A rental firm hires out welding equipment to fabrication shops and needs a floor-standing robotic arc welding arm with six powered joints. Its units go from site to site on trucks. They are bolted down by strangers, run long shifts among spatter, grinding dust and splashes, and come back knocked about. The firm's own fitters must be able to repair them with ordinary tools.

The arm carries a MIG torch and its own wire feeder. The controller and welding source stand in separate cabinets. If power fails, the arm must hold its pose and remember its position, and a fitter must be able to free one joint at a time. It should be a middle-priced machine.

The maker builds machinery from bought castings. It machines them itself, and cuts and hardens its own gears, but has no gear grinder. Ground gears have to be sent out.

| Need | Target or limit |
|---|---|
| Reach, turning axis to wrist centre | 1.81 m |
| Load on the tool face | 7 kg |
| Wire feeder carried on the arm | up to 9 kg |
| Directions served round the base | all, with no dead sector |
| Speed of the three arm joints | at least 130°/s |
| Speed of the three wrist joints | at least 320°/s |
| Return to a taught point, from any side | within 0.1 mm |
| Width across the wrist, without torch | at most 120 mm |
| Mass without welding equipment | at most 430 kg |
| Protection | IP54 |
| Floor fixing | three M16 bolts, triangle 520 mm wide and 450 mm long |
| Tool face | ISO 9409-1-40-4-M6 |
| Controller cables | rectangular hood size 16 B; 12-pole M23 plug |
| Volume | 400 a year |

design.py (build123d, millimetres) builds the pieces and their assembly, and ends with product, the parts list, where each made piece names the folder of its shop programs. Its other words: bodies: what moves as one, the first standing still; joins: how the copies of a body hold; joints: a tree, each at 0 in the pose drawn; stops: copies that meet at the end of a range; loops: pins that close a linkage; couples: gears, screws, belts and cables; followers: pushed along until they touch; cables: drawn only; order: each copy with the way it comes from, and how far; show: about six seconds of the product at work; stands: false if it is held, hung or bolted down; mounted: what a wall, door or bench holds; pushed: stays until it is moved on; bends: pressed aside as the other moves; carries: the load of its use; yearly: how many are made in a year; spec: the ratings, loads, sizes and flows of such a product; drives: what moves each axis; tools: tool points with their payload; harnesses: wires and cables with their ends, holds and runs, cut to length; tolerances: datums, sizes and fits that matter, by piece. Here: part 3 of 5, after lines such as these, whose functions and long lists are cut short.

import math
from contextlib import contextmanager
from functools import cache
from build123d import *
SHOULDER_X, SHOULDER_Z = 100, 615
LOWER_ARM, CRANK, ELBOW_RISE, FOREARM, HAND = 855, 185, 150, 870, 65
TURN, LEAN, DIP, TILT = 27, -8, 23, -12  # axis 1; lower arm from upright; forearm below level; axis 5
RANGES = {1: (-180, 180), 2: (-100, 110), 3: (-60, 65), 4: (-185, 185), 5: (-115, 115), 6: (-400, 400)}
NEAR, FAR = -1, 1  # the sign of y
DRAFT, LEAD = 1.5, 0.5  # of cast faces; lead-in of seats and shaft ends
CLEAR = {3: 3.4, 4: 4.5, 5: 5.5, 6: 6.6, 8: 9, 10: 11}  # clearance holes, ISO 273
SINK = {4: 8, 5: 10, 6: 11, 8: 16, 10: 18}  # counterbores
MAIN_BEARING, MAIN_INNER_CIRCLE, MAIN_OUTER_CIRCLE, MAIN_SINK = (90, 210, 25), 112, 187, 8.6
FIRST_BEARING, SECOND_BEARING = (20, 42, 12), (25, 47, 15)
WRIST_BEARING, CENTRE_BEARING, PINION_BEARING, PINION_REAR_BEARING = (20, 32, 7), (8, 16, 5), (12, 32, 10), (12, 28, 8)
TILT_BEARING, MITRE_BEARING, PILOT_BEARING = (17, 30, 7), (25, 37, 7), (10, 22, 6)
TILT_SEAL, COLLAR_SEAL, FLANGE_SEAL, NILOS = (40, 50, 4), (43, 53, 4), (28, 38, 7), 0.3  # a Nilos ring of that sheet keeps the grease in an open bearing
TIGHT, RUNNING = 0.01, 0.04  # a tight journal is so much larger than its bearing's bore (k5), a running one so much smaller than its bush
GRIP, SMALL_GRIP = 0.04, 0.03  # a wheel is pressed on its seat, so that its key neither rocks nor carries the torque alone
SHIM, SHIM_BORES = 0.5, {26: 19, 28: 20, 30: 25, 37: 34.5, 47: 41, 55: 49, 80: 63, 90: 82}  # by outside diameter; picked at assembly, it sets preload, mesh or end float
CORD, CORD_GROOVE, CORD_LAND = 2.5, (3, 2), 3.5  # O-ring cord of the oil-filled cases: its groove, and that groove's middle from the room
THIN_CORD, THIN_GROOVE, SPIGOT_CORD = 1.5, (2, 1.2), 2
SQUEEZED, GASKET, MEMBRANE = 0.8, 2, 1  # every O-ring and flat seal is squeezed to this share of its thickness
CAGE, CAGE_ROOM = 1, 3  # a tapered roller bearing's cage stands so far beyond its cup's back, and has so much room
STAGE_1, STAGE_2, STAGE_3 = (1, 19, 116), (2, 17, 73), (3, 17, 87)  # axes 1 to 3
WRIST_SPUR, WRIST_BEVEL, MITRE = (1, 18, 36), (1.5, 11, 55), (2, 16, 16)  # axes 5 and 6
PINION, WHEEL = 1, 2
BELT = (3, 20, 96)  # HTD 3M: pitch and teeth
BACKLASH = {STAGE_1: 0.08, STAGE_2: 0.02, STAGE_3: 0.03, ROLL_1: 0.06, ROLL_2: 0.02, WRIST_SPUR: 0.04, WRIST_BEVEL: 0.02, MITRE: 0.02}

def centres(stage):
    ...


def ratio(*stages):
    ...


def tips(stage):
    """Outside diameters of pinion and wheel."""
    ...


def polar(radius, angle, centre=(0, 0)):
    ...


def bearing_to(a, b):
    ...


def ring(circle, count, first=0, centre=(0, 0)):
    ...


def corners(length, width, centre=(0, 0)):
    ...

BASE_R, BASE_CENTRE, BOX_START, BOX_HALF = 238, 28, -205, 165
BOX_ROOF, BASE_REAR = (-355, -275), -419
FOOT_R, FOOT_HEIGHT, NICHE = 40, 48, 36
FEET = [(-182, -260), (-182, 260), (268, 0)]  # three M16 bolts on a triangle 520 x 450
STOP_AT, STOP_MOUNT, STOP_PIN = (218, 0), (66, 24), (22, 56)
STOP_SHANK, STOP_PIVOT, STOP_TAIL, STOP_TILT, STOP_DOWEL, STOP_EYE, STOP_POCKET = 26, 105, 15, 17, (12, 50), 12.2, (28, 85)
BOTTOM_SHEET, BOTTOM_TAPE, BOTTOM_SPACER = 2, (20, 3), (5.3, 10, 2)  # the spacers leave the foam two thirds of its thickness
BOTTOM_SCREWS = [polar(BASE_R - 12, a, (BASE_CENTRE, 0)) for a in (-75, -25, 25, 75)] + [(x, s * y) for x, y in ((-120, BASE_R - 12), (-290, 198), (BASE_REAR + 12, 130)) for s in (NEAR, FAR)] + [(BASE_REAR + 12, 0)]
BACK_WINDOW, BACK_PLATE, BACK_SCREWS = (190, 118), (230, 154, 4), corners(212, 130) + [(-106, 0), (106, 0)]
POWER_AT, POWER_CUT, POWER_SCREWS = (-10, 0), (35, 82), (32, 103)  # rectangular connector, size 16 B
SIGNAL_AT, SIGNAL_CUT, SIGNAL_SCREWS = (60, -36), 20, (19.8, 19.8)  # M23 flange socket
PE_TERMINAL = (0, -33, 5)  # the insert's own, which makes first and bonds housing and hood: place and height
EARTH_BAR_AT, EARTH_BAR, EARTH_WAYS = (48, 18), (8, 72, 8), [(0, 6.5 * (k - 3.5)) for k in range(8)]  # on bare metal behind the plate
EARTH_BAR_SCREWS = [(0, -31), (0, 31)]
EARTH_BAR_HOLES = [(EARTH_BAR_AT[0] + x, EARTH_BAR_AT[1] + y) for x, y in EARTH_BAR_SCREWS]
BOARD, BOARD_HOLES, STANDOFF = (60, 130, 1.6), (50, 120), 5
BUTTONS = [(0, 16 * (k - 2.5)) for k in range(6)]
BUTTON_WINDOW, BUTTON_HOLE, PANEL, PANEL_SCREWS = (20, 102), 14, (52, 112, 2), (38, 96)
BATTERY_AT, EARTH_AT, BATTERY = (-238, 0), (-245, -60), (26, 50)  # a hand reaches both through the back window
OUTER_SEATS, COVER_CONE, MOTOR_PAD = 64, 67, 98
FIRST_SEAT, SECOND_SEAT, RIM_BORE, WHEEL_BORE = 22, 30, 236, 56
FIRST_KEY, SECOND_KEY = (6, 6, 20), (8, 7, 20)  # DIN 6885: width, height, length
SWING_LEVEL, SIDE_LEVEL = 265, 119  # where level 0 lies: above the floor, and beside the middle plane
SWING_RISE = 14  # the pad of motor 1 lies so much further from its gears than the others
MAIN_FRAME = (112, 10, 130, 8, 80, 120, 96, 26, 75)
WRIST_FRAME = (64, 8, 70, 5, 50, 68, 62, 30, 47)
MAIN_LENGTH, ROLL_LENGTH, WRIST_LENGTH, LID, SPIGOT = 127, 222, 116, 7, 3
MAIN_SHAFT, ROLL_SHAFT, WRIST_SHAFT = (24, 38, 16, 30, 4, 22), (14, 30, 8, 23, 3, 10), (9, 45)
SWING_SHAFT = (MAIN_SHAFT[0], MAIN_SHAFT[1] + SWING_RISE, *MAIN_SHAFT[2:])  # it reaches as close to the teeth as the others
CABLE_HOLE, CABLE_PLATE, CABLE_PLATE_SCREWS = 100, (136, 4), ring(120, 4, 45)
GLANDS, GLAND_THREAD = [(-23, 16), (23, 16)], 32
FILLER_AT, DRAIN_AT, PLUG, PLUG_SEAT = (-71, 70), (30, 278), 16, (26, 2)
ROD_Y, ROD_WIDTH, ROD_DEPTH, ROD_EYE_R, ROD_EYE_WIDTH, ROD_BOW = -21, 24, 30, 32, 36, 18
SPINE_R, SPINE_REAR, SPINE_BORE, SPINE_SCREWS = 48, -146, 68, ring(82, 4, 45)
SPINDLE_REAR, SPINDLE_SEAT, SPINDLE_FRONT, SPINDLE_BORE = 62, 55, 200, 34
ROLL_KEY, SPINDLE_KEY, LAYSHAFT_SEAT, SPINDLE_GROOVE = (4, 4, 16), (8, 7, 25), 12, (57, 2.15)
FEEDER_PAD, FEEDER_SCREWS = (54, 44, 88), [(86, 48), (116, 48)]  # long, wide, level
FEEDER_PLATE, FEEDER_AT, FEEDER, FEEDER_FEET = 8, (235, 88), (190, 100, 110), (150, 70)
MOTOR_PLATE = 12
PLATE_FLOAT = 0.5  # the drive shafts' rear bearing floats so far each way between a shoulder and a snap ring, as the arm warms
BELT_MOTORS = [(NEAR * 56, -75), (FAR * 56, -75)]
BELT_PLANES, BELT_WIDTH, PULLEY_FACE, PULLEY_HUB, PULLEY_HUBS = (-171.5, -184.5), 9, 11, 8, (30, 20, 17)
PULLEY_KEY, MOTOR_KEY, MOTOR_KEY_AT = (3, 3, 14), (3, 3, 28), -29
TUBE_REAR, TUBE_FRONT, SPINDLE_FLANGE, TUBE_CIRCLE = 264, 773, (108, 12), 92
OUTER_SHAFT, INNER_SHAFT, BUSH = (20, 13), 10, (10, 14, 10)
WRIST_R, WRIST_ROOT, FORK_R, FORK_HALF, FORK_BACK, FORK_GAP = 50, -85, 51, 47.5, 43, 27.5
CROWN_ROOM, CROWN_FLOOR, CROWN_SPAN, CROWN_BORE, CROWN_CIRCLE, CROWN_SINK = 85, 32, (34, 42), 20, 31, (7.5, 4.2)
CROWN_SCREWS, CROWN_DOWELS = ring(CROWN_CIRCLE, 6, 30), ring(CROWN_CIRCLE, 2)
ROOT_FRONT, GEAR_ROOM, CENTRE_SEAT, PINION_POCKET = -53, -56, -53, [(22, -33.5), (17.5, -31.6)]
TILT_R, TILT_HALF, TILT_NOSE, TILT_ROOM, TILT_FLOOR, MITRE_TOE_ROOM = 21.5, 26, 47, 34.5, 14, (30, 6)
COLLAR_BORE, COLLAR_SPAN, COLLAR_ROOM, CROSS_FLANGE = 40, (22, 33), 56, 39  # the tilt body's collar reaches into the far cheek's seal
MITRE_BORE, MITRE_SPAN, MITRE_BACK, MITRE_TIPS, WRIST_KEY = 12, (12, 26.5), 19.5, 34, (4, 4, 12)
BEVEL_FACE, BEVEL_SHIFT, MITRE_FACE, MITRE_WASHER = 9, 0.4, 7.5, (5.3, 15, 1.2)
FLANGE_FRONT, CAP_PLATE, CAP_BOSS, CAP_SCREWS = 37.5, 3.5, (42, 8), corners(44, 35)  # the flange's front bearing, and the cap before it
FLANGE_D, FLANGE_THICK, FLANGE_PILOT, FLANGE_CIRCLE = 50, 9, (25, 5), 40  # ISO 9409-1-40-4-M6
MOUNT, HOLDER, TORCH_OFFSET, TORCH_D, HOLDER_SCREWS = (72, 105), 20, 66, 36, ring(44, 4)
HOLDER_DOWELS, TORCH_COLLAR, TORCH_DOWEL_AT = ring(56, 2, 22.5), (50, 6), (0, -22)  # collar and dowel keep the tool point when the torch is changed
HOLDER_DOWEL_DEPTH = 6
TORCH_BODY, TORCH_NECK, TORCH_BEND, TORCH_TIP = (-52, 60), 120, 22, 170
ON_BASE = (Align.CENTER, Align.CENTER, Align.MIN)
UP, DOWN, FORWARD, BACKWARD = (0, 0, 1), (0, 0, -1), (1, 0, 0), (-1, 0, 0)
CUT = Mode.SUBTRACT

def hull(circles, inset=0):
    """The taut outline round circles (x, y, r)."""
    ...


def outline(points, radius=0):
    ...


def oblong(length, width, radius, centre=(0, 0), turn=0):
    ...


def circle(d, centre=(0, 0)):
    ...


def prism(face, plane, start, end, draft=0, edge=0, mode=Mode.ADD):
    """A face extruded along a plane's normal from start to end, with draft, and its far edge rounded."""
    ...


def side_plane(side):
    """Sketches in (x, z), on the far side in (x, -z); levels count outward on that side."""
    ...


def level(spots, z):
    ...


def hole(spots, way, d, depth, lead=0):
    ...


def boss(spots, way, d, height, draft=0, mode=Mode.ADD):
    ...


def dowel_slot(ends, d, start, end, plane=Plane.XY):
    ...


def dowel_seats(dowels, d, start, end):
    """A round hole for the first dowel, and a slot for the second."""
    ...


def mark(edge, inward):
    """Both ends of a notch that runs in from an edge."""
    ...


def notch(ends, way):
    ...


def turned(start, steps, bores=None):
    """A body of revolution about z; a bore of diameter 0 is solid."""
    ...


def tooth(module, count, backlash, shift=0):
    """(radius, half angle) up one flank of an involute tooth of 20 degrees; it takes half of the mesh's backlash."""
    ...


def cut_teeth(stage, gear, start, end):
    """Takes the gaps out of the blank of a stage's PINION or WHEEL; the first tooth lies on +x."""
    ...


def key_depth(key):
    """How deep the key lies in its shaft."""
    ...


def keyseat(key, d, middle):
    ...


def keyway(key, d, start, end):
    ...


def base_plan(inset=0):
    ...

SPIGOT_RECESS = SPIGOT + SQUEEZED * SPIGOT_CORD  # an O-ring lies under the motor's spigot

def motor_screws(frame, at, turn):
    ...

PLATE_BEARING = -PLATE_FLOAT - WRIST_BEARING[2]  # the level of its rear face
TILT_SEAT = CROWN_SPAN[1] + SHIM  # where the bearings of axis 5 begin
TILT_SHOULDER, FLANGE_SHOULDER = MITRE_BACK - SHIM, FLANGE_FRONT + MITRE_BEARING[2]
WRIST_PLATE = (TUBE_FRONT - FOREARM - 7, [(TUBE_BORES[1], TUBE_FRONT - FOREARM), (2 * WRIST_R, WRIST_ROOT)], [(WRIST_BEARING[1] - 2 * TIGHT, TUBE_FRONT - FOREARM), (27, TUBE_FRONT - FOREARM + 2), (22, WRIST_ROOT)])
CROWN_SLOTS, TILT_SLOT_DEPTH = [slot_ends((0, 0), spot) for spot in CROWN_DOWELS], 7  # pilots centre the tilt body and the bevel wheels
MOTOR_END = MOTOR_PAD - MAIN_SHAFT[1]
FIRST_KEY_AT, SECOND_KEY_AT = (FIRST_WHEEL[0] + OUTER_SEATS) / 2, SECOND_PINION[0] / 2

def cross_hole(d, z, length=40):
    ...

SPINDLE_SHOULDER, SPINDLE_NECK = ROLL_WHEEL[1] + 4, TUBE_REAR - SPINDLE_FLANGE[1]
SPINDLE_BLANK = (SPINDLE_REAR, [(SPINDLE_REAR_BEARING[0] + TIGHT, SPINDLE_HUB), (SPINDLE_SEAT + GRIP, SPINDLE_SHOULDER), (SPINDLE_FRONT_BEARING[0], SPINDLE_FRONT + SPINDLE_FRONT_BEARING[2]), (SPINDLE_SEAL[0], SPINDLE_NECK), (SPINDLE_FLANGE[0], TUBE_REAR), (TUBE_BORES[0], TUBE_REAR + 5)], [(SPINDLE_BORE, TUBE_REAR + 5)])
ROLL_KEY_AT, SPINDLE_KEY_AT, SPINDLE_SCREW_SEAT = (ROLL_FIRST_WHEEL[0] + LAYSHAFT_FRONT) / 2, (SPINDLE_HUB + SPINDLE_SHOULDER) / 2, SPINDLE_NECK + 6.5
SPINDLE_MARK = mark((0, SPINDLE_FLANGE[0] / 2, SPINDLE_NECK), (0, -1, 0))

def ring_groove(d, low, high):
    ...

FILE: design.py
def make_spindle():
    with BuildPart() as spindle:
        turned(*SPINDLE_BLANK)
        ring_groove(SPINDLE_GROOVE[0], SPINDLE_FRONT - SPINDLE_GROOVE[1], SPINDLE_FRONT)
        keyseat(SPINDLE_KEY, SPINDLE_SEAT, SPINDLE_KEY_AT)
        hole(level(ring(TUBE_CIRCLE, 8, 22.5), TUBE_REAR), DOWN, CLEAR[6], SPINDLE_FLANGE[1])
        hole(level(ring(TUBE_CIRCLE, 8, 22.5), SPINDLE_SCREW_SEAT), DOWN, SINK[6], SPINDLE_SCREW_SEAT - SPINDLE_NECK)
        notch(SPINDLE_MARK, UP)
    return spindle.part


# ======== Wrist gears and shafts: z from the wrist centre
WRIST_REAR = WRIST_PLATE[0]
CUP_FLOOR, CUP_DEPTH, CUP_D, ROD_FLOOR, WRIST_PIN = WRIST_REAR - 6, 22, 30, GEAR_ROOM - 4, 3
OUTER_TEETH, INNER_TEETH, WHEEL_TEETH = (WRIST_ROOT, WRIST_ROOT + 10), (GEAR_ROOM - 11, GEAR_ROOM - 1), (WRIST_ROOT + 2, WRIST_ROOT + 10)
WHEEL_MIDDLE, INNER_PIN_AT, OUTER_PIN_AT = (WRIST_ROOT + GEAR_ROOM) / 2, GEAR_ROOM - 14.5, CUP_FLOOR - 16
OUTER_PINION_BLANK = (CUP_FLOOR - CUP_DEPTH, [(CUP_D, WRIST_REAR - 2), (23, WRIST_REAR), (WRIST_BEARING[0] + TIGHT, WRIST_REAR + WRIST_BEARING[2]), (15, OUTER_TEETH[0]), (tips(WRIST_SPUR)[0], OUTER_TEETH[1])], [(OUTER_SHAFT[0], CUP_FLOOR), (10.8, OUTER_TEETH[1])])
INNER_PINION_BLANK = (OUTER_TEETH[1] + 1, [(15, INNER_TEETH[0]), (tips(WRIST_SPUR)[0], INNER_TEETH[1]), (10.5, CENTRE_SEAT), (CENTRE_BEARING[0] + TIGHT, CENTRE_SEAT + CENTRE_BEARING[2])], [(INNER_SHAFT, ROD_FLOOR), (0, CENTRE_SEAT + CENTRE_BEARING[2])])
WRIST_WHEEL_BLANK = (WRIST_ROOT, [(17, WHEEL_TEETH[0]), (tips(WRIST_SPUR)[1], WHEEL_TEETH[1]), (20, GEAR_ROOM - 2), (17, GEAR_ROOM)], [(PINION_BEARING[0] - 2 * TIGHT, GEAR_ROOM)])
CROSS_END, MITRE_MIDDLE, MITRE_SEAT = 3 - TILT_HALF, sum(MITRE_SPAN) / 2, MITRE_SPAN[1] + SHIM
CROWN_END = [(CROWN_BORE - TIGHT, TILT_SEAT), (TILT_BEARING[0] + TIGHT, TILT_SEAT + TILT_BEARING[2])]  # pilot and journal
TILT_HUB_BLANK = (LEAD - CROSS_END, [(PILOT_BEARING[1] - TIGHT, TILT_HALF), (TILT_SEAL[0], CROWN_SPAN[0]), *CROWN_END])
COLLAR_BLANK = (COLLAR_SPAN[0], [(COLLAR_SEAL[0], COLLAR_SPAN[1])], [(COLLAR_BORE, COLLAR_SPAN[1])])
CROSS_SHAFT_BLANK = (CROSS_END, [(PILOT_BEARING[0] + TIGHT, CROSS_END + PILOT_BEARING[2]), (11.5, MITRE_SPAN[0]), (MITRE_BORE + SMALL_GRIP, MITRE_SPAN[1]), (28, MITRE_SEAT), (CROSS_FLANGE, CROWN_SPAN[0]), *CROWN_END])
FLANGE_BLANK = (MITRE_SPAN[0] + SHIM, [(MITRE_BORE + SMALL_GRIP, MITRE_SEAT), (MITRE_BEARING[0] + TIGHT, FLANGE_SHOULDER), (FLANGE_SEAL[0], HAND - FLANGE_THICK), (FLANGE_D, HAND)], [(0, HAND - FLANGE_PILOT[1]), (FLANGE_PILOT[0], HAND)])
SLEEVE_BLANK = (MITRE_SPAN[1], [(MITRE_BEARING[1] - 0.05, FLANGE_FRONT)], [(33, FLANGE_FRONT)])
OUTER_SHAFT_SPAN = (BELT_PLANES[0] - PULLEY_FACE / 2, FOREARM + CUP_FLOOR)
OUTER_JOURNAL = (SPINE_REAR + PLATE_BEARING, SPINE_REAR - PLATE_FLOAT)
OUTER_SHAFT_STEPS = [(OUTER_SHAFT[0], OUTER_JOURNAL[0]), (WRIST_BEARING[0] + TIGHT, OUTER_JOURNAL[1]), (OUTER_SHAFT[0], OUTER_SHAFT_SPAN[1])]
INNER_SHAFT_SPAN = (BELT_PLANES[1] - PULLEY_FACE / 2 - PULLEY_HUB, FOREARM + ROD_FLOOR - 1)
PULLEY_KEYS_AT = (BELT_PLANES[0] + PULLEY_HUB / 2, BELT_PLANES[1] - PULLEY_HUB / 2)
SET_SCREWS = (120, 240)  # they only keep a pulley from sliding along its key


def set_screw_holes(thread, bore, outside, z):
    for angle in SET_SCREWS:
        hole([(*polar(outside / 2, angle), z)], (*polar(-1, angle), 0), thread, (outside - bore) / 2 + 1)


def make_outer_drive_shaft():
    with BuildPart() as shaft:
        turned(OUTER_SHAFT_SPAN[0], OUTER_SHAFT_STEPS)
        hole([(0, 0, OUTER_SHAFT_SPAN[0])], UP, OUTER_SHAFT[1], OUTER_SHAFT_SPAN[1] - OUTER_SHAFT_SPAN[0])
        for end, way in zip(OUTER_SHAFT_SPAN, (UP, DOWN)):
            hole([(0, 0, end)], way, *BUSH[1:], LEAD)
        keyseat(PULLEY_KEY, OUTER_SHAFT[0], PULLEY_KEYS_AT[0])
        cross_hole(WRIST_PIN, FOREARM + OUTER_PIN_AT)
    return shaft.part


def make_inner_drive_shaft():
    with BuildPart() as shaft:
        turned(INNER_SHAFT_SPAN[0], [(INNER_SHAFT - RUNNING, INNER_SHAFT_SPAN[1])])
        keyseat(PULLEY_KEY, INNER_SHAFT, PULLEY_KEYS_AT[1])
        cross_hole(WRIST_PIN, FOREARM + INNER_PIN_AT)
    return shaft.part


def make_outer_pinion():
    with BuildPart() as pinion:
        turned(*OUTER_PINION_BLANK)
        cut_teeth(WRIST_SPUR, PINION, *OUTER_TEETH)
        cross_hole(WRIST_PIN, OUTER_PIN_AT)
    return pinion.part


def make_inner_pinion():
    with BuildPart() as pinion:
        turned(*INNER_PINION_BLANK)
        cut_teeth(WRIST_SPUR, PINION, *INNER_TEETH)
        cross_hole(WRIST_PIN, INNER_PIN_AT)
    return pinion.part


def make_wrist_wheel():
    with BuildPart() as wheel:
        turned(*WRIST_WHEEL_BLANK)
        cut_teeth(WRIST_SPUR, WHEEL, *WHEEL_TEETH)
        keyway(WRIST_KEY, PINION_BEARING[0], WRIST_ROOT, GEAR_ROOM)
    return wheel.part


def make_tilt_hub():
    """It is clamped and dowelled between the bevel wheel of axis 5 and the tilt body."""
    with BuildPart() as hub:
        turned(*TILT_HUB_BLANK)
        hole(level(CROWN_SCREWS, TILT_HALF), UP, CLEAR[4], CROWN_SPAN[0] - TILT_HALF)
        hole(level(CROWN_DOWELS, TILT_HALF), UP, 4, CROWN_SPAN[0] - TILT_HALF)
    return hub.part


def make_tilt_collar():
    """The far cheek's seal runs on it, so the mitre gears and the bevel wheel of axis 6 share one shut room.
    It is set with retaining compound, which seals it and leaves the bearing's seat under it its size."""
    with BuildPart() as collar:
        turned(*COLLAR_BLANK)
    return collar.part


def make_cross_shaft():
    with BuildPart() as shaft:
        turned(*CROSS_SHAFT_BLANK)
        hole(level(CROWN_SCREWS, CROWN_SPAN[0]), DOWN, 4, CROWN_SPAN[0] - MITRE_SPAN[1])
        hole(level(CROWN_DOWELS, CROWN_SPAN[0]), DOWN, 4, 5)
        keyseat(WRIST_KEY, MITRE_BORE, MITRE_MIDDLE)
    return shaft.part


FLANGE_SCREWS, FLANGE_DOWEL, FLANGE_MARK = ring(FLANGE_CIRCLE, 4, 45), [(0, FLANGE_CIRCLE / 2)], mark((FLANGE_D / 2, 0, HAND), BACKWARD)


def make_tool_flange():
    with BuildPart() as flange:
        turned(*FLANGE_BLANK)
        keyseat(WRIST_KEY, MITRE_BORE, MITRE_MIDDLE + SHIM)
        hole([(0, 0, FLANGE_BLANK[0])], UP, 5, 11)
        hole(level(FLANGE_SCREWS, HAND), DOWN, 6, FLANGE_THICK)
        hole(level(FLANGE_DOWEL, HAND), DOWN, 6, 6)
        notch(FLANGE_MARK, DOWN)
    return flange.part


def make_bearing_sleeve():
    with BuildPart() as sleeve:
        turned(*SLEEVE_BLANK)
    return sleeve.part


# ======== Lids, plates, boards and the torch holder
def box_outline(frame):
    """Of a motor's connection box, which overhangs toward +x."""
    half, out = frame[5] / 2, frame[6]
    small, large = round(half / 5), round(half * 0.4)
    side = [(-half, half - small), (small - half, half), (out - large, half), (out, half - large)]
    return outline([(x, -y) for x, y in side] + side[::-1], round(half / 8))


def lid_screws(frame):
    half = frame[5] / 2 - 7
    return [(-half, 0), (frame[6] - 7, 0), (8, half), (8, -half)]


def motor_lid(frame):
    prism(box_outline(frame), Plane.XY, 0, LID)
    boss([(0, 0, LID)], UP, round(frame[0] * 0.3), 2)
    hole(level(lid_screws(frame), 0), UP, CLEAR[4], LID)
    hole(level(lid_screws(frame), LID), DOWN, SINK[4], 4)


def make_main_motor_lid():
    with BuildPart() as lid:
        motor_lid(MAIN_FRAME)
    return lid.part


def make_wrist_motor_lid():
    with BuildPart() as lid:
        motor_lid(WRIST_FRAME)
    return lid.part


def bottom_outline(inset=0):
    with BuildSketch() as blank:
        add(base_plan(3))
        Rectangle(-2 * (BASE_REAR + 3), 2 * BASE_R, mode=Mode.INTERSECT)
        with Locations(*FEET):
            Circle(FOOT_R, mode=CUT)
        if inset:
            offset(amount=-inset)
    return blank.face()


def make_bottom_plate():
    with BuildPart() as plate:
        prism(bottom_outline(), Plane.XY, 0, BOTTOM_SHEET)
        hole(level(BOTTOM_SCREWS, 0), UP, CLEAR[5], BOTTOM_SHEET)
    return plate.part

def make_connector_plate():
    thick = BACK_PLATE[2]
    with BuildPart() as plate:
        prism(oblong(*BACK_PLATE[:2], 8), Plane.XY, 0, thick)
        prism(oblong(*POWER_CUT, 2, POWER_AT), Plane.XY, 0, thick, mode=CUT)
        hole(level([SIGNAL_AT], 0), UP, SIGNAL_CUT, thick)
        hole(level(BACK_SCREWS, 0), UP, CLEAR[5], thick)
        hole(level(corners(*POWER_SCREWS, POWER_AT) + EARTH_BAR_HOLES, 0), UP, 4, thick)
        hole(level(corners(*SIGNAL_SCREWS, SIGNAL_AT), 0), UP, 3, thick)
    return plate.part


def make_brake_panel():
    """Its finger holes guard the six brake release buttons."""
    with BuildPart() as panel:
        prism(oblong(*PANEL[:2], 5), Plane.XY, 0, PANEL[2])
        hole(level(BUTTONS, 0), UP, BUTTON_HOLE, PANEL[2])
        hole(level(corners(*PANEL_SCREWS), 0), UP, CLEAR[4], PANEL[2])
    return panel.part


def make_cable_plate():
    with BuildPart() as plate:
        boss([(0, 0, 0)], UP, *CABLE_PLATE)
        hole(level(GLANDS, 0), UP, GLAND_THREAD + 0.4, CABLE_PLATE[1])
        hole(level(CABLE_PLATE_SCREWS, 0), UP, CLEAR[6], CABLE_PLATE[1])
    return plate.part


def make_connector_gasket():
    with BuildPart() as gasket:
        prism(oblong(*BACK_PLATE[:2], 8) - oblong(*BACK_WINDOW, 12), Plane.XY, 0, GASKET)
        hole(level(BACK_SCREWS, 0), UP, CLEAR[5], GASKET)
    return gasket.part


def make_cable_gasket():
    with BuildPart() as gasket:
        prism(circle(CABLE_PLATE[0]) - circle(CABLE_HOLE), Plane.XY, 0, GASKET)
        hole(level(CABLE_PLATE_SCREWS, 0), UP, CLEAR[6], GASKET)
    return gasket.part


def make_button_membrane():
    """Shuts the button window; the buttons are pressed through it."""
    with BuildPart() as membrane:
        prism(oblong(*PANEL[:2], 5), Plane.XY, 0, MEMBRANE)
        hole(level(corners(*PANEL_SCREWS), 0), UP, CLEAR[4], MEMBRANE)
    return membrane.part


def make_feeder_plate():
    feet = corners(*FEEDER_FEET, FEEDER_AT)
    with BuildPart() as plate:
        prism(hull([(*spot, 16) for spot in FEEDER_SCREWS + feet]), Plane.XY, 0, FEEDER_PLATE)
        hole(level(FEEDER_SCREWS, 0), UP, CLEAR[8], FEEDER_PLATE)
        hole(level(feet, 0), UP, CLEAR[6], FEEDER_PLATE)
    return plate.part


def make_board():
    """The bare measurement board, and the bare brake release board."""
    with BuildPart() as board:
        Box(*BOARD, align=ON_BASE)
        hole(level(corners(*BOARD_HOLES), 0), UP, 3.2, BOARD[2])
    return board.part


def make_measurement_board():
    return make_board()


def make_brake_board():
    return make_board()


CLAMP_AT, CLAMP_HALF, SLIT = TORCH_OFFSET + 27, 15, 2


def holder_outline():
    return hull([(0, 0, 33), (0, TORCH_OFFSET, 26), *[(side * (CLAMP_HALF - 4), CLAMP_AT + 5, 4) for side in (NEAR, FAR)]])


def make_torch_holder():
    """One screw across the slit draws the bore shut on the torch."""
    with BuildPart() as holder:
        prism(holder_outline(), Plane.XY, 0, HOLDER)
        hole([(0, TORCH_OFFSET, HOLDER)], DOWN, TORCH_D, HOLDER, LEAD)
        with Locations((0, TORCH_OFFSET, 0)):
            Box(SLIT, 50, HOLDER, align=(Align.CENTER, Align.MIN, Align.MIN), mode=CUT)
        hole(level(HOLDER_SCREWS, 0), UP, CLEAR[6], HOLDER)
        hole(level(HOLDER_SCREWS, HOLDER), DOWN, SINK[6], 8)
        dowel_seats(HOLDER_DOWELS, 4, 0, HOLDER_DOWEL_DEPTH)
        hole([(TORCH_DOWEL_AT[0], TORCH_OFFSET + TORCH_DOWEL_AT[1], HOLDER)], DOWN, 4, 5)
        hole([(12, CLAMP_AT, HOLDER / 2)], FORWARD, SINK[6], 20)
        hole([(12, CLAMP_AT, HOLDER / 2)], BACKWARD, CLEAR[6], 12)
        hole([(0, CLAMP_AT, HOLDER / 2)], BACKWARD, 6, 30)
    return holder.part


# ======== Bought parts
CAP_HEAD = {3: (5.5, 2.5), 4: (7, 3), 5: (8.5, 4), 6: (10, 5), 8: (13, 6), 10: (16, 8), 16: (24, 14)}  # ISO 4762: head and key


def hex_socket(key, top, depth):
    with BuildSketch(Plane.XY.offset(top)) as socket:
        RegularPolygon(key / 2, 6, major_radius=False)
    extrude(socket.sketch, -depth, mode=CUT)


def cap_screw(d, length):
    head, key = CAP_HEAD[d]
    with BuildPart() as screw:
        revolve(Plane.XZ * outline([(0, -length), (d / 2 - 0.4, -length), (d / 2, 0.4 - length), (d / 2, 0), (head / 2, 0), (head / 2, 0.9 * d), (0.45 * head, d), (0, d)]), Axis.Z)
        hex_socket(key, d, 0.55 * d)
    return screw.part


def button_screw(d, length):
    head, height = 1.9 * d, 0.55 * d
    with BuildPart() as screw:
        boss([(0, 0, 0)], UP, head, height)
        fillet(screw.edges().sort_by(Axis.Z)[-1], 0.8 * height)
        boss([(0, 0, 0)], DOWN, d, length)
        hex_socket(3, height, 0.75 * height)
    return screw.part


def set_screw(d, length):
    with BuildPart() as screw:
        boss([(0, 0, 0)], DOWN, d, length)
        hex_socket(d / 2, 0, 0.4 * length)
    return screw.part


def dowel(d, length):
    with BuildPart() as pin:
        Cylinder(d / 2, length, align=ON_BASE)
        chamfer(pin.edges().filter_by(GeomType.CIRCLE), d / 10)
    return pin.part


def spring_pin(d, length):
    with BuildPart() as pin:
        add(dowel(d, length))
        hole([(0, 0, 0)], UP, 0.6 * d, length)
        Box(d, 0.12 * d, length, align=(Align.MIN, Align.CENTER, Align.MIN), mode=CUT)
    return pin.part


def lock_nut():
    with BuildPart() as nut:
        hexagon(8, 0, 4.7)
        boss([(0, 0, 4.7)], UP, 7.5, 1.5)
        hole([(0, 0, 0)], UP, 5, 6.2)
    return nut.part


def o_ring(bore, cord):
    with BuildPart() as seal:
        Torus((bore + cord) / 2, cord / 2)
    return seal.part


def cord_ring(face):
    """O-ring cord, spliced to a ring that follows the edge of a face."""
    path = face.outer_wire()
    with BuildPart() as seal:
        sweep(Plane(path @ 0, z_dir=path % 0) * circle(CORD), path)
    return seal.part


def foam_seal():
    """Tape round the edge of the bottom plate, at its free thickness."""
    with BuildPart() as tape:
        prism(bottom_outline() - bottom_outline(BOTTOM_TAPE[0]), Plane.XY, 0, BOTTOM_TAPE[1])
        hole(level(BOTTOM_SCREWS, 0), UP, BOTTOM_SPACER[1] - 0.4, BOTTOM_TAPE[1])  # punched small, so that the spacers stay in
    return tape.part


def shim_ring(outside):
    return plain_ring(SHIM_BORES[outside] + 0.1, outside - 0.2, SHIM)


def plain_ring(bore, outside, width):
    with BuildPart() as washer:
        prism(circle(outside) - circle(bore), Plane.XY, 0, width)
    return washer.part


def bush():
    with BuildPart() as sleeve:
        turned(0, [BUSH[1:]], [BUSH[::2]])
    return sleeve.part


def nilos_ring(size):
    """It is clamped on the cone's back, and its rim runs on the cup's face."""
    bore, outside, width = size
    rim, lip = outside / 2 - 0.6, 0.8 * width + 0.05
    with BuildPart() as part:
        revolve(Plane.XZ * outline([(bore / 2 + 0.05, width), (rim - NILOS, width), (rim - NILOS, lip), (rim, lip), (rim, width + NILOS), (bore / 2 + 0.05, width + NILOS)]), Axis.Z)
    return part.part


def circlip(groove, other, width):
    """Drawn as it sits: groove is the diameter that it presses on."""
    with BuildPart() as clip:
        add(plain_ring(min(groove, other), max(groove, other), width))
        Box(groove, groove / 8, 2 * width, align=(Align.MIN, Align.CENTER, Align.MIN), mode=CUT)
    return clip.part


def parallel_key(width, height, length):
    """Lies along z, and rises from x = 0."""
    with BuildPart() as key:
        with BuildSketch(Plane.YZ):
            SlotOverall(length, width, rotation=90)
        extrude(amount=height)
    return key.part


def ball_ring(size, outer):
    """The outer ring carries the balls and the seals, which lie a little below its faces."""
    bore, outside, width = size
    race, rim = (bore + 0.32 * (outside - bore)) / 2, (outside - 0.2 * (outside - bore)) / 2
    shape = [(race + 0.05, 0.3), (rim, 0.3), (rim, 0), (outside / 2, 0), (outside / 2, width), (rim, width), (rim, width - 0.3), (race + 0.05, width - 0.3)]
    with BuildPart() as part:
        revolve(Plane.XZ * outline(shape if outer else [(bore / 2, 0), (race, 0), (race, width), (bore / 2, width)]), Axis.Z)
    return part.part


def roller_ring(size, outer):
    """The outer ring carries both rows of rollers and the seals; the inner ring's ribs guide them both ways."""
    bore, outside, width = size
    race, rib, land, gap = (bore + 0.3 * (outside - bore)) / 2, 2, 3, 0.05 * outer
    track = [(race + rib + gap, 0), (race + rib + gap, land + gap), (race + gap, land + gap)]
    far = (outside if outer else bore) / 2
    with BuildPart() as part:
        revolve(Plane.XZ * outline([(far, 0), *track, *[(r, width - z) for r, z in track[::-1]], (far, width)]), Axis.Z)
    return part.part


def taper_ring(size, outer):
    """The cup's back lies on z = 0; the cone carries the rollers and the cage."""
    bore, outside, width = size
    depth, slope = (outside - bore) / 2, math.tan(math.radians(15))
    race = lambda z: outside / 2 - 0.12 * depth - (0.8 * width - z) * slope
    cup = [(race(0), 0), (outside / 2, 0), (outside / 2, 0.8 * width), (race(0.8 * width), 0.8 * width)]
    cage = [(race(0) - 0.25 * depth, 0.08 * width), (race(0) - 0.25 * depth, -CAGE), (race(0) - 0.5, -CAGE), (race(0) - 0.05, 0)]
    cone = [(bore / 2, 0.08 * width), *cage, (race(0.75 * width) - 0.05, 0.75 * width), (bore / 2 + 0.55 * depth, 0.9 * width), (bore / 2 + 0.55 * depth, width), (bore / 2, width)]
    with BuildPart() as part:
        revolve(Plane.XZ * outline(cup if outer else cone), Axis.Z)
    return part.part


def main_ring(outer):
    """The inner ring carries the crossed rollers, which run in the outer ring's vee."""
    bore, outside, width = MAIN_BEARING
    race, vee, far = 73.7 + 0.06 * outer, 7, (outside if outer else bore) / 2
    with BuildPart() as part:
        revolve(Plane.XZ * outline([(far, 0), (race, 0), (race, width / 2 - vee), (race + vee, width / 2), (race, width / 2 + vee), (race, width), (far, width)]), Axis.Z)
        if outer:
            hole(level(ring(MAIN_OUTER_CIRCLE, 12), 0), UP, CLEAR[8], width)
            hole(level(ring(MAIN_OUTER_CIRCLE, 12), 0), UP, 14, MAIN_SINK)
        else:
            hole(level(ring(MAIN_INNER_CIRCLE, 12), 0), UP, 8, width)
    return part.part


def lip_seal(bore, outside, width):
    """Its open side, toward the oil, faces +z."""
    inner, outer, wall = bore / 2, outside / 2, min(2, width / 5)
    with BuildPart() as seal:
        heel, lip = inner + wall / 2, width - wall / 2
        revolve(Plane.XZ * outline([(heel, 0), (outer, 0), (outer, width), (outer - wall, width), (outer - wall, wall), (heel + wall, wall), (heel + wall, lip), (heel, lip), (inner, lip - wall), (heel, lip - 2.5 * wall)]), Axis.Z)
    return seal.part


def sockets(frame, length):
    """Mouths of a motor's power socket (M17) and resolver socket (M12), under the overhang of its box."""
    return [(frame[8], side * frame[0] * 0.22, length - frame[7] - 10) for side in (NEAR, FAR)]


def rotor_steps(frame, length, shaft):
    """Shaft, magnets, brake disc and resolver rotor."""
    d, room = shaft[0], length - 10
    return [(d, 14), (frame[0] * 0.5, room * 0.62), (d, room * 0.7), (frame[0] * 0.62, room * 0.76), (d, room * 0.86), (frame[0] * 0.3, room)]


def motor_case(frame, length, shaft):
    """Stator, brake and resolver in their housing; the flange lies on z = 0."""
    size, flange, _, screw, spigot, _, _, box, _ = frame
    screws = motor_screws(frame, (0, 0), 0)
    with BuildPart() as case:
        prism(oblong(size, size, size / 9), Plane.XY, 0, flange)
        with BuildSketch(Plane.XY.offset(flange)):
            Rectangle(size - 2, size - 2)
            Circle(frame[2] / 2 + 1, mode=Mode.INTERSECT)
            with Locations(*screws):  # a flute runs along each corner
                Circle(1.4 * screw, mode=CUT)
        extrude(amount=length - box - flange)
        prism(box_outline(frame), Plane.XY, length - box, length)
        boss([(0, 0, 0)], DOWN, spigot, SPIGOT)
        for mouth, d in zip(sockets(frame, length), (17, 12)):
            boss([mouth], UP, d, 10)
        hole(level(screws, 0), UP, CLEAR[screw], flange)
        hole(level(screws, length), DOWN, 2 * screw, box)  # the driver reaches the flange screws through the box
        hole(level(lid_screws(frame), length), DOWN, 4, 10)
        steps = [(d + 1, end + (0.5 if k % 2 else -0.5)) for k, (d, end) in enumerate(rotor_steps(frame, length, shaft))]
        for (d, end), start in zip(steps, [-SPIGOT] + [end for _, end in steps]):
            hole([(0, 0, start)], UP, d - 0.9 * (start < 0), end - start)
    return case.part


def motor_rotor(frame, length, shaft):
    with BuildPart() as rotor:
        turned(-shaft[1], rotor_steps(frame, length, shaft))
        if len(shaft) > 2:
            hole([(0, 0, -shaft[1])], UP, *shaft[2:4], LEAD)
            cross_hole(shaft[4], shaft[5] - shaft[1])
        else:
            keyseat(MOTOR_KEY, shaft[0], MOTOR_KEY_AT)
    return rotor.part


def pitch_radius(teeth):
    return BELT[0] * teeth / (2 * math.pi)


def pulley(teeth, bore, hub):
    """The belt's middle lies on z = 0, and the hub toward +z."""
    r, half = pitch_radius(teeth) - 0.38, PULLEY_FACE / 2
    with BuildPart() as wheel:
        Cylinder(r, PULLEY_FACE)
        hole(level(ring(2 * r - 0.5, teeth), -half), UP, 1.9, PULLEY_FACE)
        boss([(0, 0, half)], UP, hub, PULLEY_HUB)
        if teeth == BELT[1]:
            boss([(0, 0, -half), (0, 0, half - 0.8)], UP, 2 * r + 5, 0.8)
        hole([(0, 0, -half)], UP, bore, PULLEY_FACE + PULLEY_HUB)
        keyway(PULLEY_KEY, bore, -half, half + PULLEY_HUB)
        set_screw_holes(4, bore, hub, half + PULLEY_HUB / 2)
    return wheel.part


def belt():
    wheels = [(0, 0, pitch_radius(BELT[2])), (math.hypot(*BELT_MOTORS[0]), 0, pitch_radius(BELT[1]))]
    with BuildPart() as band:
        prism(hull(wheels, -0.85) - hull(wheels, 0.37), Plane.XY, -BELT_WIDTH / 2, BELT_WIDTH / 2)
    return band.part


def bevel_teeth(stage, gear, face, shift, phase):
    """Straight bevel teeth about z with their apex at the origin. Gives (r, z) of the root cone at toe and heel."""
    module, count, mate = stage[0], stage[gear], stage[PINION + WHEEL - gear]
    cone, distance = math.atan2(count, mate), module * math.hypot(count, mate) / 2
    virtual = count / math.cos(cone)
    flank = tooth(module, virtual, BACKLASH[stage], shift)
    flank = [(flank[0][0] - 0.2, flank[0][1])] + flank[1:]
    heel = lambda r: (r * math.cos(cone), distance / math.cos(cone) - r * math.sin(cone))
    section = [(heel(r * math.cos(a))[0], way * r * math.sin(a), heel(r * math.cos(a))[1]) for way in (1, -1) for r, a in flank[::way]]
    toe = 1 - face / distance
    one = Solid.make_loft([Wire.make_polygon([Vector(p) * size for p in section]) for size in (1, toe)], True)
    add([Rot(0, 0, 360 * (k + phase) / count) * one for k in range(count)])
    r, z = heel(flank[0][0] + 0.2)
    return (r * toe, z * toe), (r, z)


def bevel_pinion():
    shoulder, end, journal = -GEAR_ROOM - PINION_BEARING[2], PINION_REAR_BEARING[2] - WRIST_ROOT, (PINION_BEARING[0] + TIGHT) / 2
    with BuildPart() as pinion:
        toe, heel = bevel_teeth(WRIST_BEVEL, PINION, BEVEL_FACE, BEVEL_SHIFT, 0)
        revolve(Plane.XZ * outline([(0, toe[1] + 0.1), (toe[0], toe[1] + 0.1), (heel[0], heel[1] + 0.1), (heel[0], shoulder - 3), (8, shoulder - 2), (8, shoulder), (journal, shoulder), (journal, end - LEAD), (journal - LEAD, end), (0, end)]), Axis.Z)
        keyseat(WRIST_KEY, PINION_BEARING[0], -WHEEL_MIDDLE)
    return pinion.part


def bevel_wheel():
    front, back = (y - centres(WRIST_SPUR) for y in CROWN_SPAN)
    bore, face = CROWN_BORE / 2, TILT_SEAL[0] / 2 + 1
    with BuildPart() as wheel:
        toe, heel = bevel_teeth(WRIST_BEVEL, WHEEL, BEVEL_FACE, -BEVEL_SHIFT, 0)
        revolve(Plane.XZ * outline([(bore, front), (face, front), (face + 2, toe[1]), (toe[0] - 0.2, toe[1]), (heel[0] + 0.2, heel[1]), (heel[0] + 0.2, back), (bore, back)]), Axis.Z)
        hole([(0, 0, front)], UP, CROWN_BORE, back - front, LEAD)
        hole(level(CROWN_SCREWS, front), UP, CLEAR[4], back - front)
        hole(level(CROWN_SCREWS, back), DOWN, *CROWN_SINK)
        for ends in CROWN_SLOTS:
            dowel_slot(ends, 4, front, back)
    return wheel.part


def mitre_gear():
    """Its hub is the journal of a bearing."""
    (front, end), bore, hub = MITRE_SPAN, MITRE_BORE / 2, (MITRE_BEARING[0] + TIGHT) / 2
    with BuildPart() as gear:
        toe, heel = bevel_teeth(MITRE, PINION, MITRE_FACE, 0, 0.25)
        revolve(Plane.XZ * outline([(bore, front), (toe[0] - toe[1] + front, front), (heel[0], heel[1]), (heel[0], MITRE_BACK), (hub, MITRE_BACK), (hub, end - LEAD), (hub - LEAD, end), (bore + LEAD, end), (bore, end - LEAD)]), Axis.Z)
        prism(circle(MITRE_TIPS + 4) - circle(MITRE_TIPS), Plane.XY, front, end, mode=CUT)
        keyway(WRIST_KEY, MITRE_BORE, front, end)
    return gear.part


def clip_centre(d):
    return d / 2 + 8.5, 0, d / 2 + 1.5


def p_clip(d):
    """Its screw hole is the origin, and the cable runs along y."""
    x, _, z = clip_centre(d)
    with BuildPart() as clip:
        with BuildSketch(Plane.XZ):
            with Locations((x, z)):
                Circle(d / 2 + 1.5)
            Polygon((-6, 0), (x - 0.5, 0), (x - 0.5, 2), (-6, 2), align=None)
            with Locations((x, z)):
                Circle(d / 2, mode=CUT)
        extrude(amount=6, both=True)
        hole([(0, 0, 0)], UP, CLEAR[5], 2)
    return clip.part


def hexagon(across, start, end):
    with BuildSketch() as shape:
        RegularPolygon(across / 2, 6, major_radius=False)
    prism(shape.face(), Plane.XY, start, end)


GLAND_HEIGHT, GLAND_BORE, GLAND_INSERT = 28, 26, 16  # the bore passes the motor plugs, so the harnesses are finished on the bench
SIGNAL_CABLE, INSERT_CIRCLE = 4.4, 13
POWER_WIRES, POTTING_PITCH = [2.9] * 12 + [2.5] * 12 + [2.25] * 12, 3.5  # across their insulation


def gland():
    with BuildPart() as part:
        turned(-12, [(GLAND_THREAD, 0), (33, GLAND_HEIGHT - 4), (30, GLAND_HEIGHT)])
        hexagon(35, 0, 6)
        hexagon(35, 10, GLAND_HEIGHT - 6)
        hole([(0, 0, -12)], UP, GLAND_BORE, GLAND_HEIGHT + 12)
    return part.part


def gland_insert():
    """Each resolver cable has a hole of its own, which is slit to the rim so that the cable goes in once the plugs are through;
    the gland's nut shuts the slits."""
    with BuildPart() as insert:
        turned(0, [(GLAND_BORE, GLAND_INSERT)])
        hole(level(ring(INSERT_CIRCLE, len(RANGES)), 0), UP, SIGNAL_CABLE, GLAND_INSERT)
    return insert.part


def potting():
    """Resin, poured between the single wires where the power trunk's sleeve is left off."""
    spots = [(0, 0)] + [spot for k in (1, 2, 3) for spot in ring(2 * k * POTTING_PITCH, 6 * k)]
    with BuildPart() as resin:
        boss([(0, 0, 0)], UP, GLAND_BORE, GLAND_INSERT)
        for spot, d in zip(spots[1:], POWER_WIRES):
            hole(level([spot], 0), UP, d, GLAND_INSERT)
    return resin.part


def gland_nut():
    with BuildPart() as nut:
        hexagon(35, 0, 4)
        hole([(0, 0, 0)], UP, GLAND_THREAD, 4)
    return nut.part


def screw_plug():
    with BuildPart() as plug:
        turned(-12, [(PLUG, 0), (21, 3)])
        hex_socket(8, 3, 7.5)
    return plug.part


def buffer(d, height, stud):
    with BuildPart() as part:
        prism(circle(d), Plane.XY, 0, height, 0, 3)
        boss([(0, 0, 0)], DOWN, stud, 10)
    return part.part


def stop_mount():
    """A rubber gaiter that shuts the stop pin's pocket and sets the pin upright again."""
    foot, height, neck = STOP_MOUNT[0] / 2, STOP_MOUNT[1], STOP_SHANK / 2 - 0.7
    outside = [(foot, 0), (foot, 4), (foot - 7, 7), (foot - 6, 10), (foot - 13, 13), (foot - 12, 16), (neck + 3, 19), (neck + 3, height)]
    inside = [(neck, height), (neck, 17.5), (foot - 15, 14.5), (foot - 16, 11.5), (foot - 9, 8.5), (foot - 10, 5.5), (foot - 4, 2), (foot - 4, 0)]
    with BuildPart() as part:
        revolve(Plane.XZ * outline(outside + inside), Axis.Z)
    return part.part


def standoff():
    with BuildPart() as part:
        hexagon(5.5, 0, STANDOFF)
        boss([(0, 0, 0)], DOWN, 3, 4.5)
        hole([(0, 0, STANDOFF)], DOWN, 3, STANDOFF - 1)
    return part.part


def battery():
    with BuildPart() as cell:
        prism(circle(BATTERY[0]), Plane.XY, -BATTERY[1] / 2, BATTERY[1] / 2, 0, 1)
    return cell.part


SOCKET_HEIGHT, SOCKET_INSIDE, HOOD, SIGNAL_PLUG = 27, 14, (43, 94, 66), (27, 62)
POWER_FLANGE, SIGNAL_FLANGE, SOCKET_GASKET = (HOOD[0], POWER_SCREWS[1] + 12, 4), (26, 26, 3), 1


def power_socket():
    with BuildPart() as socket:
        prism(oblong(*POWER_FLANGE), Plane.XY, 0, 4)
        prism(oblong(HOOD[0], HOOD[1], 5), Plane.XY, 4, SOCKET_HEIGHT)
        prism(oblong(POWER_CUT[0] - 1, POWER_CUT[1] - 4, 2), Plane.XY, 0, -SOCKET_INSIDE)
        prism(oblong(14, 10, 1, PE_TERMINAL[:2]), Plane.XY, -SOCKET_INSIDE, -SOCKET_INSIDE - 2)
        boss(level([PE_TERMINAL], -SOCKET_INSIDE), DOWN, 7, PE_TERMINAL[2])
        prism(oblong(HOOD[0] - 9, HOOD[1] - 16, 2), Plane.XY, SOCKET_HEIGHT, 8, mode=CUT)
        hole(level(corners(*POWER_SCREWS), 0), UP, CLEAR[4], 4)
    return socket.part


def earth_bar():
    """Each wire has a way and a clamping screw of its own."""
    width, _, height = EARTH_BAR
    with BuildPart() as bar:
        Box(*EARTH_BAR, align=ON_BASE)
        boss(level(EARTH_WAYS, height), UP, 5.5, 3)
        hole([(-width / 2, y, height / 2) for _, y in EARTH_WAYS], FORWARD, 4.5, width)
        hole(level(EARTH_BAR_SCREWS, 0), UP, CLEAR[4], height)
    return bar.part


def flange_gasket(face, screws, d):
    with BuildPart() as gasket:
        prism(face, Plane.XY, 0, SOCKET_GASKET)
        hole(level(corners(*screws), 0), UP, CLEAR[d], SOCKET_GASKET)
    return gasket.part


def power_socket_gasket():
    return flange_gasket(oblong(*POWER_FLANGE) - oblong(*POWER_CUT, 2), POWER_SCREWS, 4)


def signal_socket_gasket():
    return flange_gasket(oblong(*SIGNAL_FLANGE) - circle(SIGNAL_CUT), SIGNAL_SCREWS, 3)


def power_plug():
    with BuildPart() as plug:
        prism(oblong(*HOOD[:2], 7), Plane.XY, 0, HOOD[2], 2, 4)
        prism(oblong(HOOD[0] - 9, HOOD[1] - 16, 2), Plane.XY, 0, -15)
        boss([(0, 4 - HOOD[1] / 2, HOOD[2] - 22)], (0, -1, 0), 30, 24)
    return plug.part


def signal_socket():
    with BuildPart() as socket:
        prism(oblong(*SIGNAL_FLANGE), Plane.XY, 0, 3)
        turned(-SOCKET_INSIDE, [(SIGNAL_CUT - 0.4, 3), (21, 20)], [(0, 8), (17, 20)])
        hole(level(corners(*SIGNAL_SCREWS), 0), UP, CLEAR[3], 3)
    return socket.part


def signal_plug():
    with BuildPart() as plug:
        turned(-10, [(17, 0), (SIGNAL_PLUG[0], 20), (23, SIGNAL_PLUG[1] - 14), (25, SIGNAL_PLUG[1])])
    return plug.part


def collision_mount():
    with BuildPart() as mount:
        turned(-4, [(FLANGE_PILOT[0] - RUNNING, 0), (54, 14), (MOUNT[0], MOUNT[1] - 16), (MOUNT[0] - 10, MOUNT[1] - 10), (MOUNT[0] - 4, MOUNT[1])])
        hole(level(FLANGE_SCREWS, 0), UP, CLEAR[6], 8)
        hole(level(FLANGE_SCREWS, 8), UP, SINK[6], MOUNT[1])
        hole(level(FLANGE_DOWEL, 0), UP, 6, 7)
        hole(level(HOLDER_SCREWS, MOUNT[1]), DOWN, 6, 10)
        hole(level(HOLDER_DOWELS, MOUNT[1]), DOWN, 4, 5)
    return mount.part


TORCH_KNEE = TORCH_BODY[1] + TORCH_NECK
ARC = (0, -TORCH_TIP * math.sin(math.radians(TORCH_BEND)), TORCH_KNEE + TORCH_TIP * math.cos(math.radians(TORCH_BEND)))


def torch():
    """Body, swan neck, gas nozzle and contact tip; the holder's middle lies on z = 0."""
    with BuildPart() as part:
        turned(TORCH_BODY[0] - 20, [(28, TORCH_BODY[0]), (TORCH_D, HOLDER / 2), (TORCH_COLLAR[0], HOLDER / 2 + TORCH_COLLAR[1]), (TORCH_D, TORCH_BODY[1] - 22), (30, TORCH_BODY[1])])
        hole(level([TORCH_DOWEL_AT], HOLDER / 2), UP, 4, TORCH_COLLAR[1])
        with BuildLine(Plane.YZ) as neck:
            FilletPolyline((0, TORCH_BODY[1]), (0, TORCH_KNEE), tuple(Vector(0, TORCH_KNEE) + (Vector(*ARC[1:]) - Vector(0, TORCH_KNEE)) * 0.6)[:2], radius=120)
        sweep(Pos(0, 0, TORCH_BODY[1]) * circle(18), neck.line)
        back = Vector(0, 0, TORCH_KNEE) - Vector(ARC)
        with Locations(Plane(ARC, z_dir=back).location):
            Cone(9, 12, 20, align=ON_BASE)
        boss([Vector(ARC) + back.normalized() * 20], back, 24, 55)
        hole([ARC], back, 14, 16)
        boss([Vector(ARC) + back.normalized() * 2], back, 6, 14)
    return part.part


def wire_feeder():
    length, width, height = FEEDER
    with BuildPart() as feeder:
        prism(oblong(length, width, 10), Plane.XY, 0, height - 30, 0, 6)
        boss([(-20, -width / 2, height - 34)], (0, 1, 0), 68, width + 30)
        for way in (FORWARD, BACKWARD):
            boss([(way[0] * length / 2, 0, 40)], way, 36, 20)
        hole(level(corners(*FEEDER_FEET), 0), UP, 6, 13)
    return feeder.part


FLOOR = Location()
TURRET = Rot(0, 0, TURN)
SHOULDER = TURRET * Pos(SHOULDER_X, 0, SHOULDER_Z)
LOWER, CRANKED = SHOULDER * Rot(0, LEAN, 0), SHOULDER * Rot(0, DIP, 0)
UPPER = LOWER * Pos(0, 0, LOWER_ARM) * Rot(0, DIP - LEAN, 0)
ROD = CRANKED * Pos(-CRANK, ROD_Y, 0) * Rot(0, LEAN - DIP, 0) * Rot(90, 0, 0)
WRIST = UPPER * Pos(FOREARM, 0, ELBOW_RISE)
TILTED = WRIST * Rot(0, TILT, 0)
LENGTHWISE, FLIP = Plane.YZ.location, Rot(180, 0, 0)
TUBE, GEARS, TOOL = UPPER * Pos(0, 0, ELBOW_RISE) * LENGTHWISE, WRIST * LENGTHWISE, TILTED * LENGTHWISE
SWING = TURRET * Pos(0, 0, SWING_LEVEL)
REAR_PLATE = TUBE * Pos(0, 0, SPINE_REAR)
TORCH = TOOL * Pos(0, TORCH_OFFSET, HAND + MOUNT[1] + HOLDER / 2)


def outward(frame, side, distance=0):
    return frame * side_plane(side).offset(distance).location


def point(frame, spot=(0, 0, 0)):
    return [round(v, 4) for v in (frame * Pos(*spot)).position]


def heading(frame, way=UP):
    return [round(v, 6) for v in (frame * Pos(*way)).position - frame.position]


def on(frame, spots, way=UP):
    return [frame * Plane(spot, z_dir=way).location for spot in spots]


def at(frame, z, spot=(0, 0), turn=0):
    return frame * Pos(*spot, z) * Rot(0, 0, turn)


def meshing(stage, wheel, turn, pinion):
    """The turn at which a pinion's teeth lie in the gaps of its wheel."""
    toward = bearing_to(wheel, pinion)
    return toward + 180 + 180 / stage[1] - (turn - toward) * ratio(stage)


# ======== Putting it together: each call places copies, and is a step of the order
# Screws of M6 and up are class 12.9. Every screw is set with thread locker, which also seals those that end in oil or pass through an outer wall.
# Machined joint faces that have no O-ring are closed with flange sealant, which is not drawn
# Dowels, spring pins, bushes and lip seals come oversize for their holes, and are drawn as fitted
# Axes 1 to 3 run in oil. Axis 4 and the wrist run in grease behind shaft seals
PLACES, BODIES, JOINS, JOINTS, COUPLES, ORDER = {}, {"base": []}, [], [], [], []
BENCHES = [ORDER]
SCREWS, DOWELS, O_RINGS = set(), set(), set()


def copies(name, body, places):
    known = PLACES.setdefault(name, [])
    new = [f"{name}-{len(known) + k + 1}" for k in range(len(places))]
    known += places
    BODIES.setdefault(body, []).extend(new)
    return new


def step(what, frame, way, travel, **how):
    BENCHES[-1].append({"put": what, **(how or ({"from": heading(frame, way), "travel": travel} if BENCHES[-1] else {}))})


def fit(name, body, places, way=UP, travel=150, into=None, join="press", **how):
    """way is where the copies come from, in their own frame."""
    places = places if isinstance(places, list) else [places]
    new = copies(name, body, places)
    step(new, places[0], way, travel, **how)
    JOINS.extend([copy, into, join] for copy in new if into)
    return new[0]


def screws(d, length, body, places, travel=None, **how):
    SCREWS.add((d, length))
    return fit(f"Screw M{d}x{length}", body, places, UP, travel or length + 60, **how)


def dowels(d, length, body, places, into, way=UP):
    DOWELS.add((d, length))
    return fit(f"Dowel {d}x{length}", body, places, way, length + 20, into)


def unit(names, bodies, place, way=UP, travel=150):
    """The fixed and the moving part of a bought unit."""
    pair = [copies(name, body, [where])[0] for name, body, where in zip(names, bodies, place if isinstance(place, list) else [place] * 2)]
    step(pair, place[0] if isinstance(place, list) else place, way, travel)
    return pair


def bearing(number, housing, shaft, place, way=UP, travel=150, shim=None):
    """housing and shaft are (body, copy that the ring is pressed in or on); a ring without a copy is a sliding fit between shoulders.
    shim: the sizes of a bearing that has a shim ring on the floor of its seat."""
    if shim:
        fit(f"Shim {shim[1]}", housing[0], at(place, -SHIM if way == UP else shim[2]), way, travel)
    rings = unit([f"Bearing {number} {ring}" for ring in ("outer", "inner")], (housing[0], shaft[0]), place, way, travel)
    JOINS.extend([ring, seat[1], "press"] for ring, seat in zip(rings, (housing, shaft)) if seat[1])


def cup(number, case, place, shim=None):
    """The outer ring of a tapered roller bearing is pressed into its casting alone."""
    if shim:
        fit(f"Shim {shim[1]}", "turret", at(place, -SHIM))
    fit(f"Bearing {number} outer", "turret", place, into=case)


def cone(number, body, shaft, place):
    """Its inner ring, with the rollers, is pressed on the shaft at the bench."""
    fit(f"Bearing {number} inner", body, place, DOWN, 60, shaft)


def seal(bore, cord, body, place, way=UP, travel=20):
    """An O-ring; place is the floor that it lies on."""
    O_RINGS.add((bore, cord))
    fit(f"O-ring {bore}x{cord}", body, at(place, way[2] * cord * SQUEEZED / 2), way, travel)


def coming(name):
    """The copy of that piece which is placed next."""
    return f"{name}-{len(PLACES.get(name, [])) + 1}"


@contextmanager
def group(name, frame=FLOOR, way=UP, travel=300, **how):
    BENCHES.append([])
    yield
    ORDER.append({"group": name, "steps": BENCHES.pop()})
    step(["@" + name], frame, way, travel, **how)


def hinge(name, carrier, body, frame, way=UP, **more):
    JOINTS.append({"name": name, "type": "hinge", "on": carrier, "moves": body, "at": point(frame), "axis": heading(frame, way), **more})


def geared(body, carrier, frame, drive, times, pinion, wheel, way=UP):
    """A shaft that its gear makes follow a joint."""
    hinge(body, carrier, body, frame, way)
    COUPLES.append({"follows": body, "drive": drive, "ratio": times, "between": [pinion, wheel]})


def key(size, body, shaft_frame, d, middle):
    """It lies in a closed seat, and its wheel shuts it in."""
    fit("Key {}x{}x{}".format(*size), body, shaft_frame * Pos(d / 2 - key_depth(size), 0, middle), FORWARD, 40)


def cross_pin(d, length, body, frame, into):
    fit(f"Spring pin {d}x{length}", body, frame * LENGTHWISE * Pos(0, 0, -length / 2), UP, length + 20, into)


def set_screws(d, length, body, frame, shaft):
    for angle in SET_SCREWS:
        fit(f"Set screw M{d}x{length}", body, on(frame, [(*polar(shaft / 2 + length, angle), 0)], (*polar(1, angle), 0)), UP, 20)


def clip(d, body, frame, spot, out, side, travel=12):
    """A cable clip and its screw; gives the harness's hold there."""
    place = frame * Plane(spot, side, out).location
    name = fit(f"Clip {d}", body, place, UP, travel)
    screws(5, 10, body, [at(place, 2)], travel + 2)
    return {"by": name, "at": point(place, clip_centre(d)), "along": heading(place, (0, 1, 0))}


MOTORS = {}


def motor(axis, kind, body, place, turn):
    MOTORS[axis] = {"place": place, "kind": kind, "parts": unit([f"{kind} motor", f"{kind} motor rotor"], (body, f"rotor {axis}"), [place, turn])}
    return MOTORS[axis]["parts"]


def close_motor(axis, body):
    place, kind = MOTORS[axis]["place"], MOTORS[axis]["kind"]
    frame, length, _ = MOTOR_SIZES[kind]
    spots = motor_screws(frame, (0, 0), 0)
    screws(frame[3], {"Main": 20, "Swing": 25, "Roll": 16, "Wrist": 30}[kind], body, on(place, level(spots, frame[1])), length + 30)
    if kind == "Wrist":
        fit("Washer M5", body, on(place, level(spots, -MOTOR_PLATE), DOWN), UP, 20)
        fit("Lock nut M5", body, on(place, level(spots, -MOTOR_PLATE - 1), DOWN), UP, 20)
    fit("Main motor lid" if frame == MAIN_FRAME else "Wrist motor lid", body, at(place, length), UP, 30)
    screws(4, 10, body, on(place, level(lid_screws(frame), length + LID - 4)), 30)


MOTOR_SIZES = {"Main": (MAIN_FRAME, MAIN_LENGTH, MAIN_SHAFT), "Swing": (MAIN_FRAME, MAIN_LENGTH, SWING_SHAFT), "Roll": (WRIST_FRAME, ROLL_LENGTH, ROLL_SHAFT), "Wrist": (WRIST_FRAME, WRIST_LENGTH, WRIST_SHAFT)}

class MainTrain:
    """Three spur stages from a motor on the turret to the wheel of axis 1, 2 or 3."""

    def __init__(self, axis, frame, spots, wheel_turn, motor_turn):
        self.axis, self.frame, self.motor_turn = axis, frame, motor_turn
        self.motor_at, first, second = spots
        self.apart = (*polar(1, bearing_to(second, first)), 0)
        turn = meshing(STAGE_3, (0, 0), wheel_turn, second)
        self.second = at(frame, 0, second, turn)
        turn = meshing(STAGE_2, second, turn, first)
        self.first = at(frame, 0, first, turn)
        self.rotor = at(frame, 0, self.motor_at, meshing(STAGE_1, first, turn, self.motor_at))
        self.first_shaft, self.second_shaft = (f"first shaft {axis}", coming("First shaft")), (f"second shaft {axis}", coming("Second shaft"))
        self.first_wheel, self.second_wheel = coming("First wheel"), coming("Second wheel")
        # the second shaft's bearings: axis 1 has the greased one next to the motor in the housing, the others have theirs in the cover
        outer, inner = at(self.second, OUTER_SEATS + SECOND_BEARING[2] + NILOS * (axis == 1)) * FLIP, at(self.second, -SECOND_BEARING[2])
        self.in_housing, self.in_cover = (outer, inner) if axis == 1 else (inner, outer)

    def put_shafts(self, way):
        """Bearings and cones are pressed on at the bench. The first shaft's would not pass the second wheel, so both shafts go in together, in mesh."""
        with group(f"gear shafts {self.axis}", self.frame, way):
            body, shaft = self.second_shaft
            fit("Second shaft", body, self.second)
            key(SECOND_KEY, body, self.second, SECOND_SEAT, SECOND_KEY_AT)
            fit("Second wheel", body, self.second, DOWN, 60, shaft)
            if self.axis == 1:
                fit("Nilos ring 25", body, self.in_housing, DOWN, 60)
            for place in (self.in_housing, self.in_cover):
                cone(32005, body, shaft, place)
            body, shaft = self.first_shaft
            with group(body, self.frame, self.apart, 80):
                fit("First shaft", body, self.first)
                key(FIRST_KEY, body, self.first, FIRST_SEAT, FIRST_KEY_AT)
                fit("First wheel", body, self.first, UP, 60, shaft)
                for low, end in ((-FIRST_BEARING[2], DOWN), (OUTER_SEATS, UP)):
                    bearing(6004, ("turret", None), self.first_shaft, at(self.first, low), end, 30)

    def put_motor(self):
        body, (kind, rise) = f"rotor {self.axis}", ("Swing", SWING_RISE) if self.axis == 1 else ("Main", 0)
        pad = at(self.frame, MOTOR_PAD + rise, self.motor_at, self.motor_turn)
        seal(MAIN_FRAME[4] - 2 * SPIGOT_CORD, SPIGOT_CORD, "turret", at(pad, -SPIGOT_RECESS))
        with group(f"motor {self.axis}", self.frame, UP, 250):
            rotor = motor(self.axis, kind, "turret", pad, at(self.rotor, MOTOR_PAD + rise))[1]
            self.pinion = fit("Motor pinion", body, self.rotor, DOWN, 50, rotor)
            cross_pin(MAIN_SHAFT[4], MAIN_SHAFT[0], body, at(self.rotor, MOTOR_END + MAIN_SHAFT[5]), rotor)
        close_motor(self.axis, "turret")

    def couple(self, joint, sense, wheel):
        """sense: how the wheel turns about the train's z, seen from the turret, as the joint grows."""
        geared(self.second_shaft[0], "turret", self.second, joint, -sense * ratio(STAGE_3), self.second_shaft[1], wheel)
        geared(self.first_shaft[0], "turret", self.first, self.second_shaft[0], -ratio(STAGE_2), self.first_shaft[1], self.second_wheel)
        geared(f"rotor {self.axis}", "turret", self.rotor, self.first_shaft[0], -ratio(STAGE_1), self.pinion, self.first_wheel)


POSE = {1: TURN, 2: LEAN, 3: DIP - LEAN, 4: 0, 5: TILT, 6: 0}
ACROSS = (0, 1, 0)
for number, carrier, body, frame, way in ((1, "base", "turret", FLOOR, UP), (2, "turret", "lower arm", SHOULDER, ACROSS), (3, "lower arm", "upper arm", UPPER, ACROSS), (4, "upper arm", "forearm", TUBE, UP), (5, "forearm", "tilt", WRIST, ACROSS), (6, "tilt", "flange", TOOL, UP)):
    hinge(f"axis {number}", carrier, body, frame, way, range=[end - POSE[number] for end in RANGES[number]])
hinge("crank", "turret", "crank", SHOULDER, ACROSS)
hinge("rod", "crank", "rod", ROD)
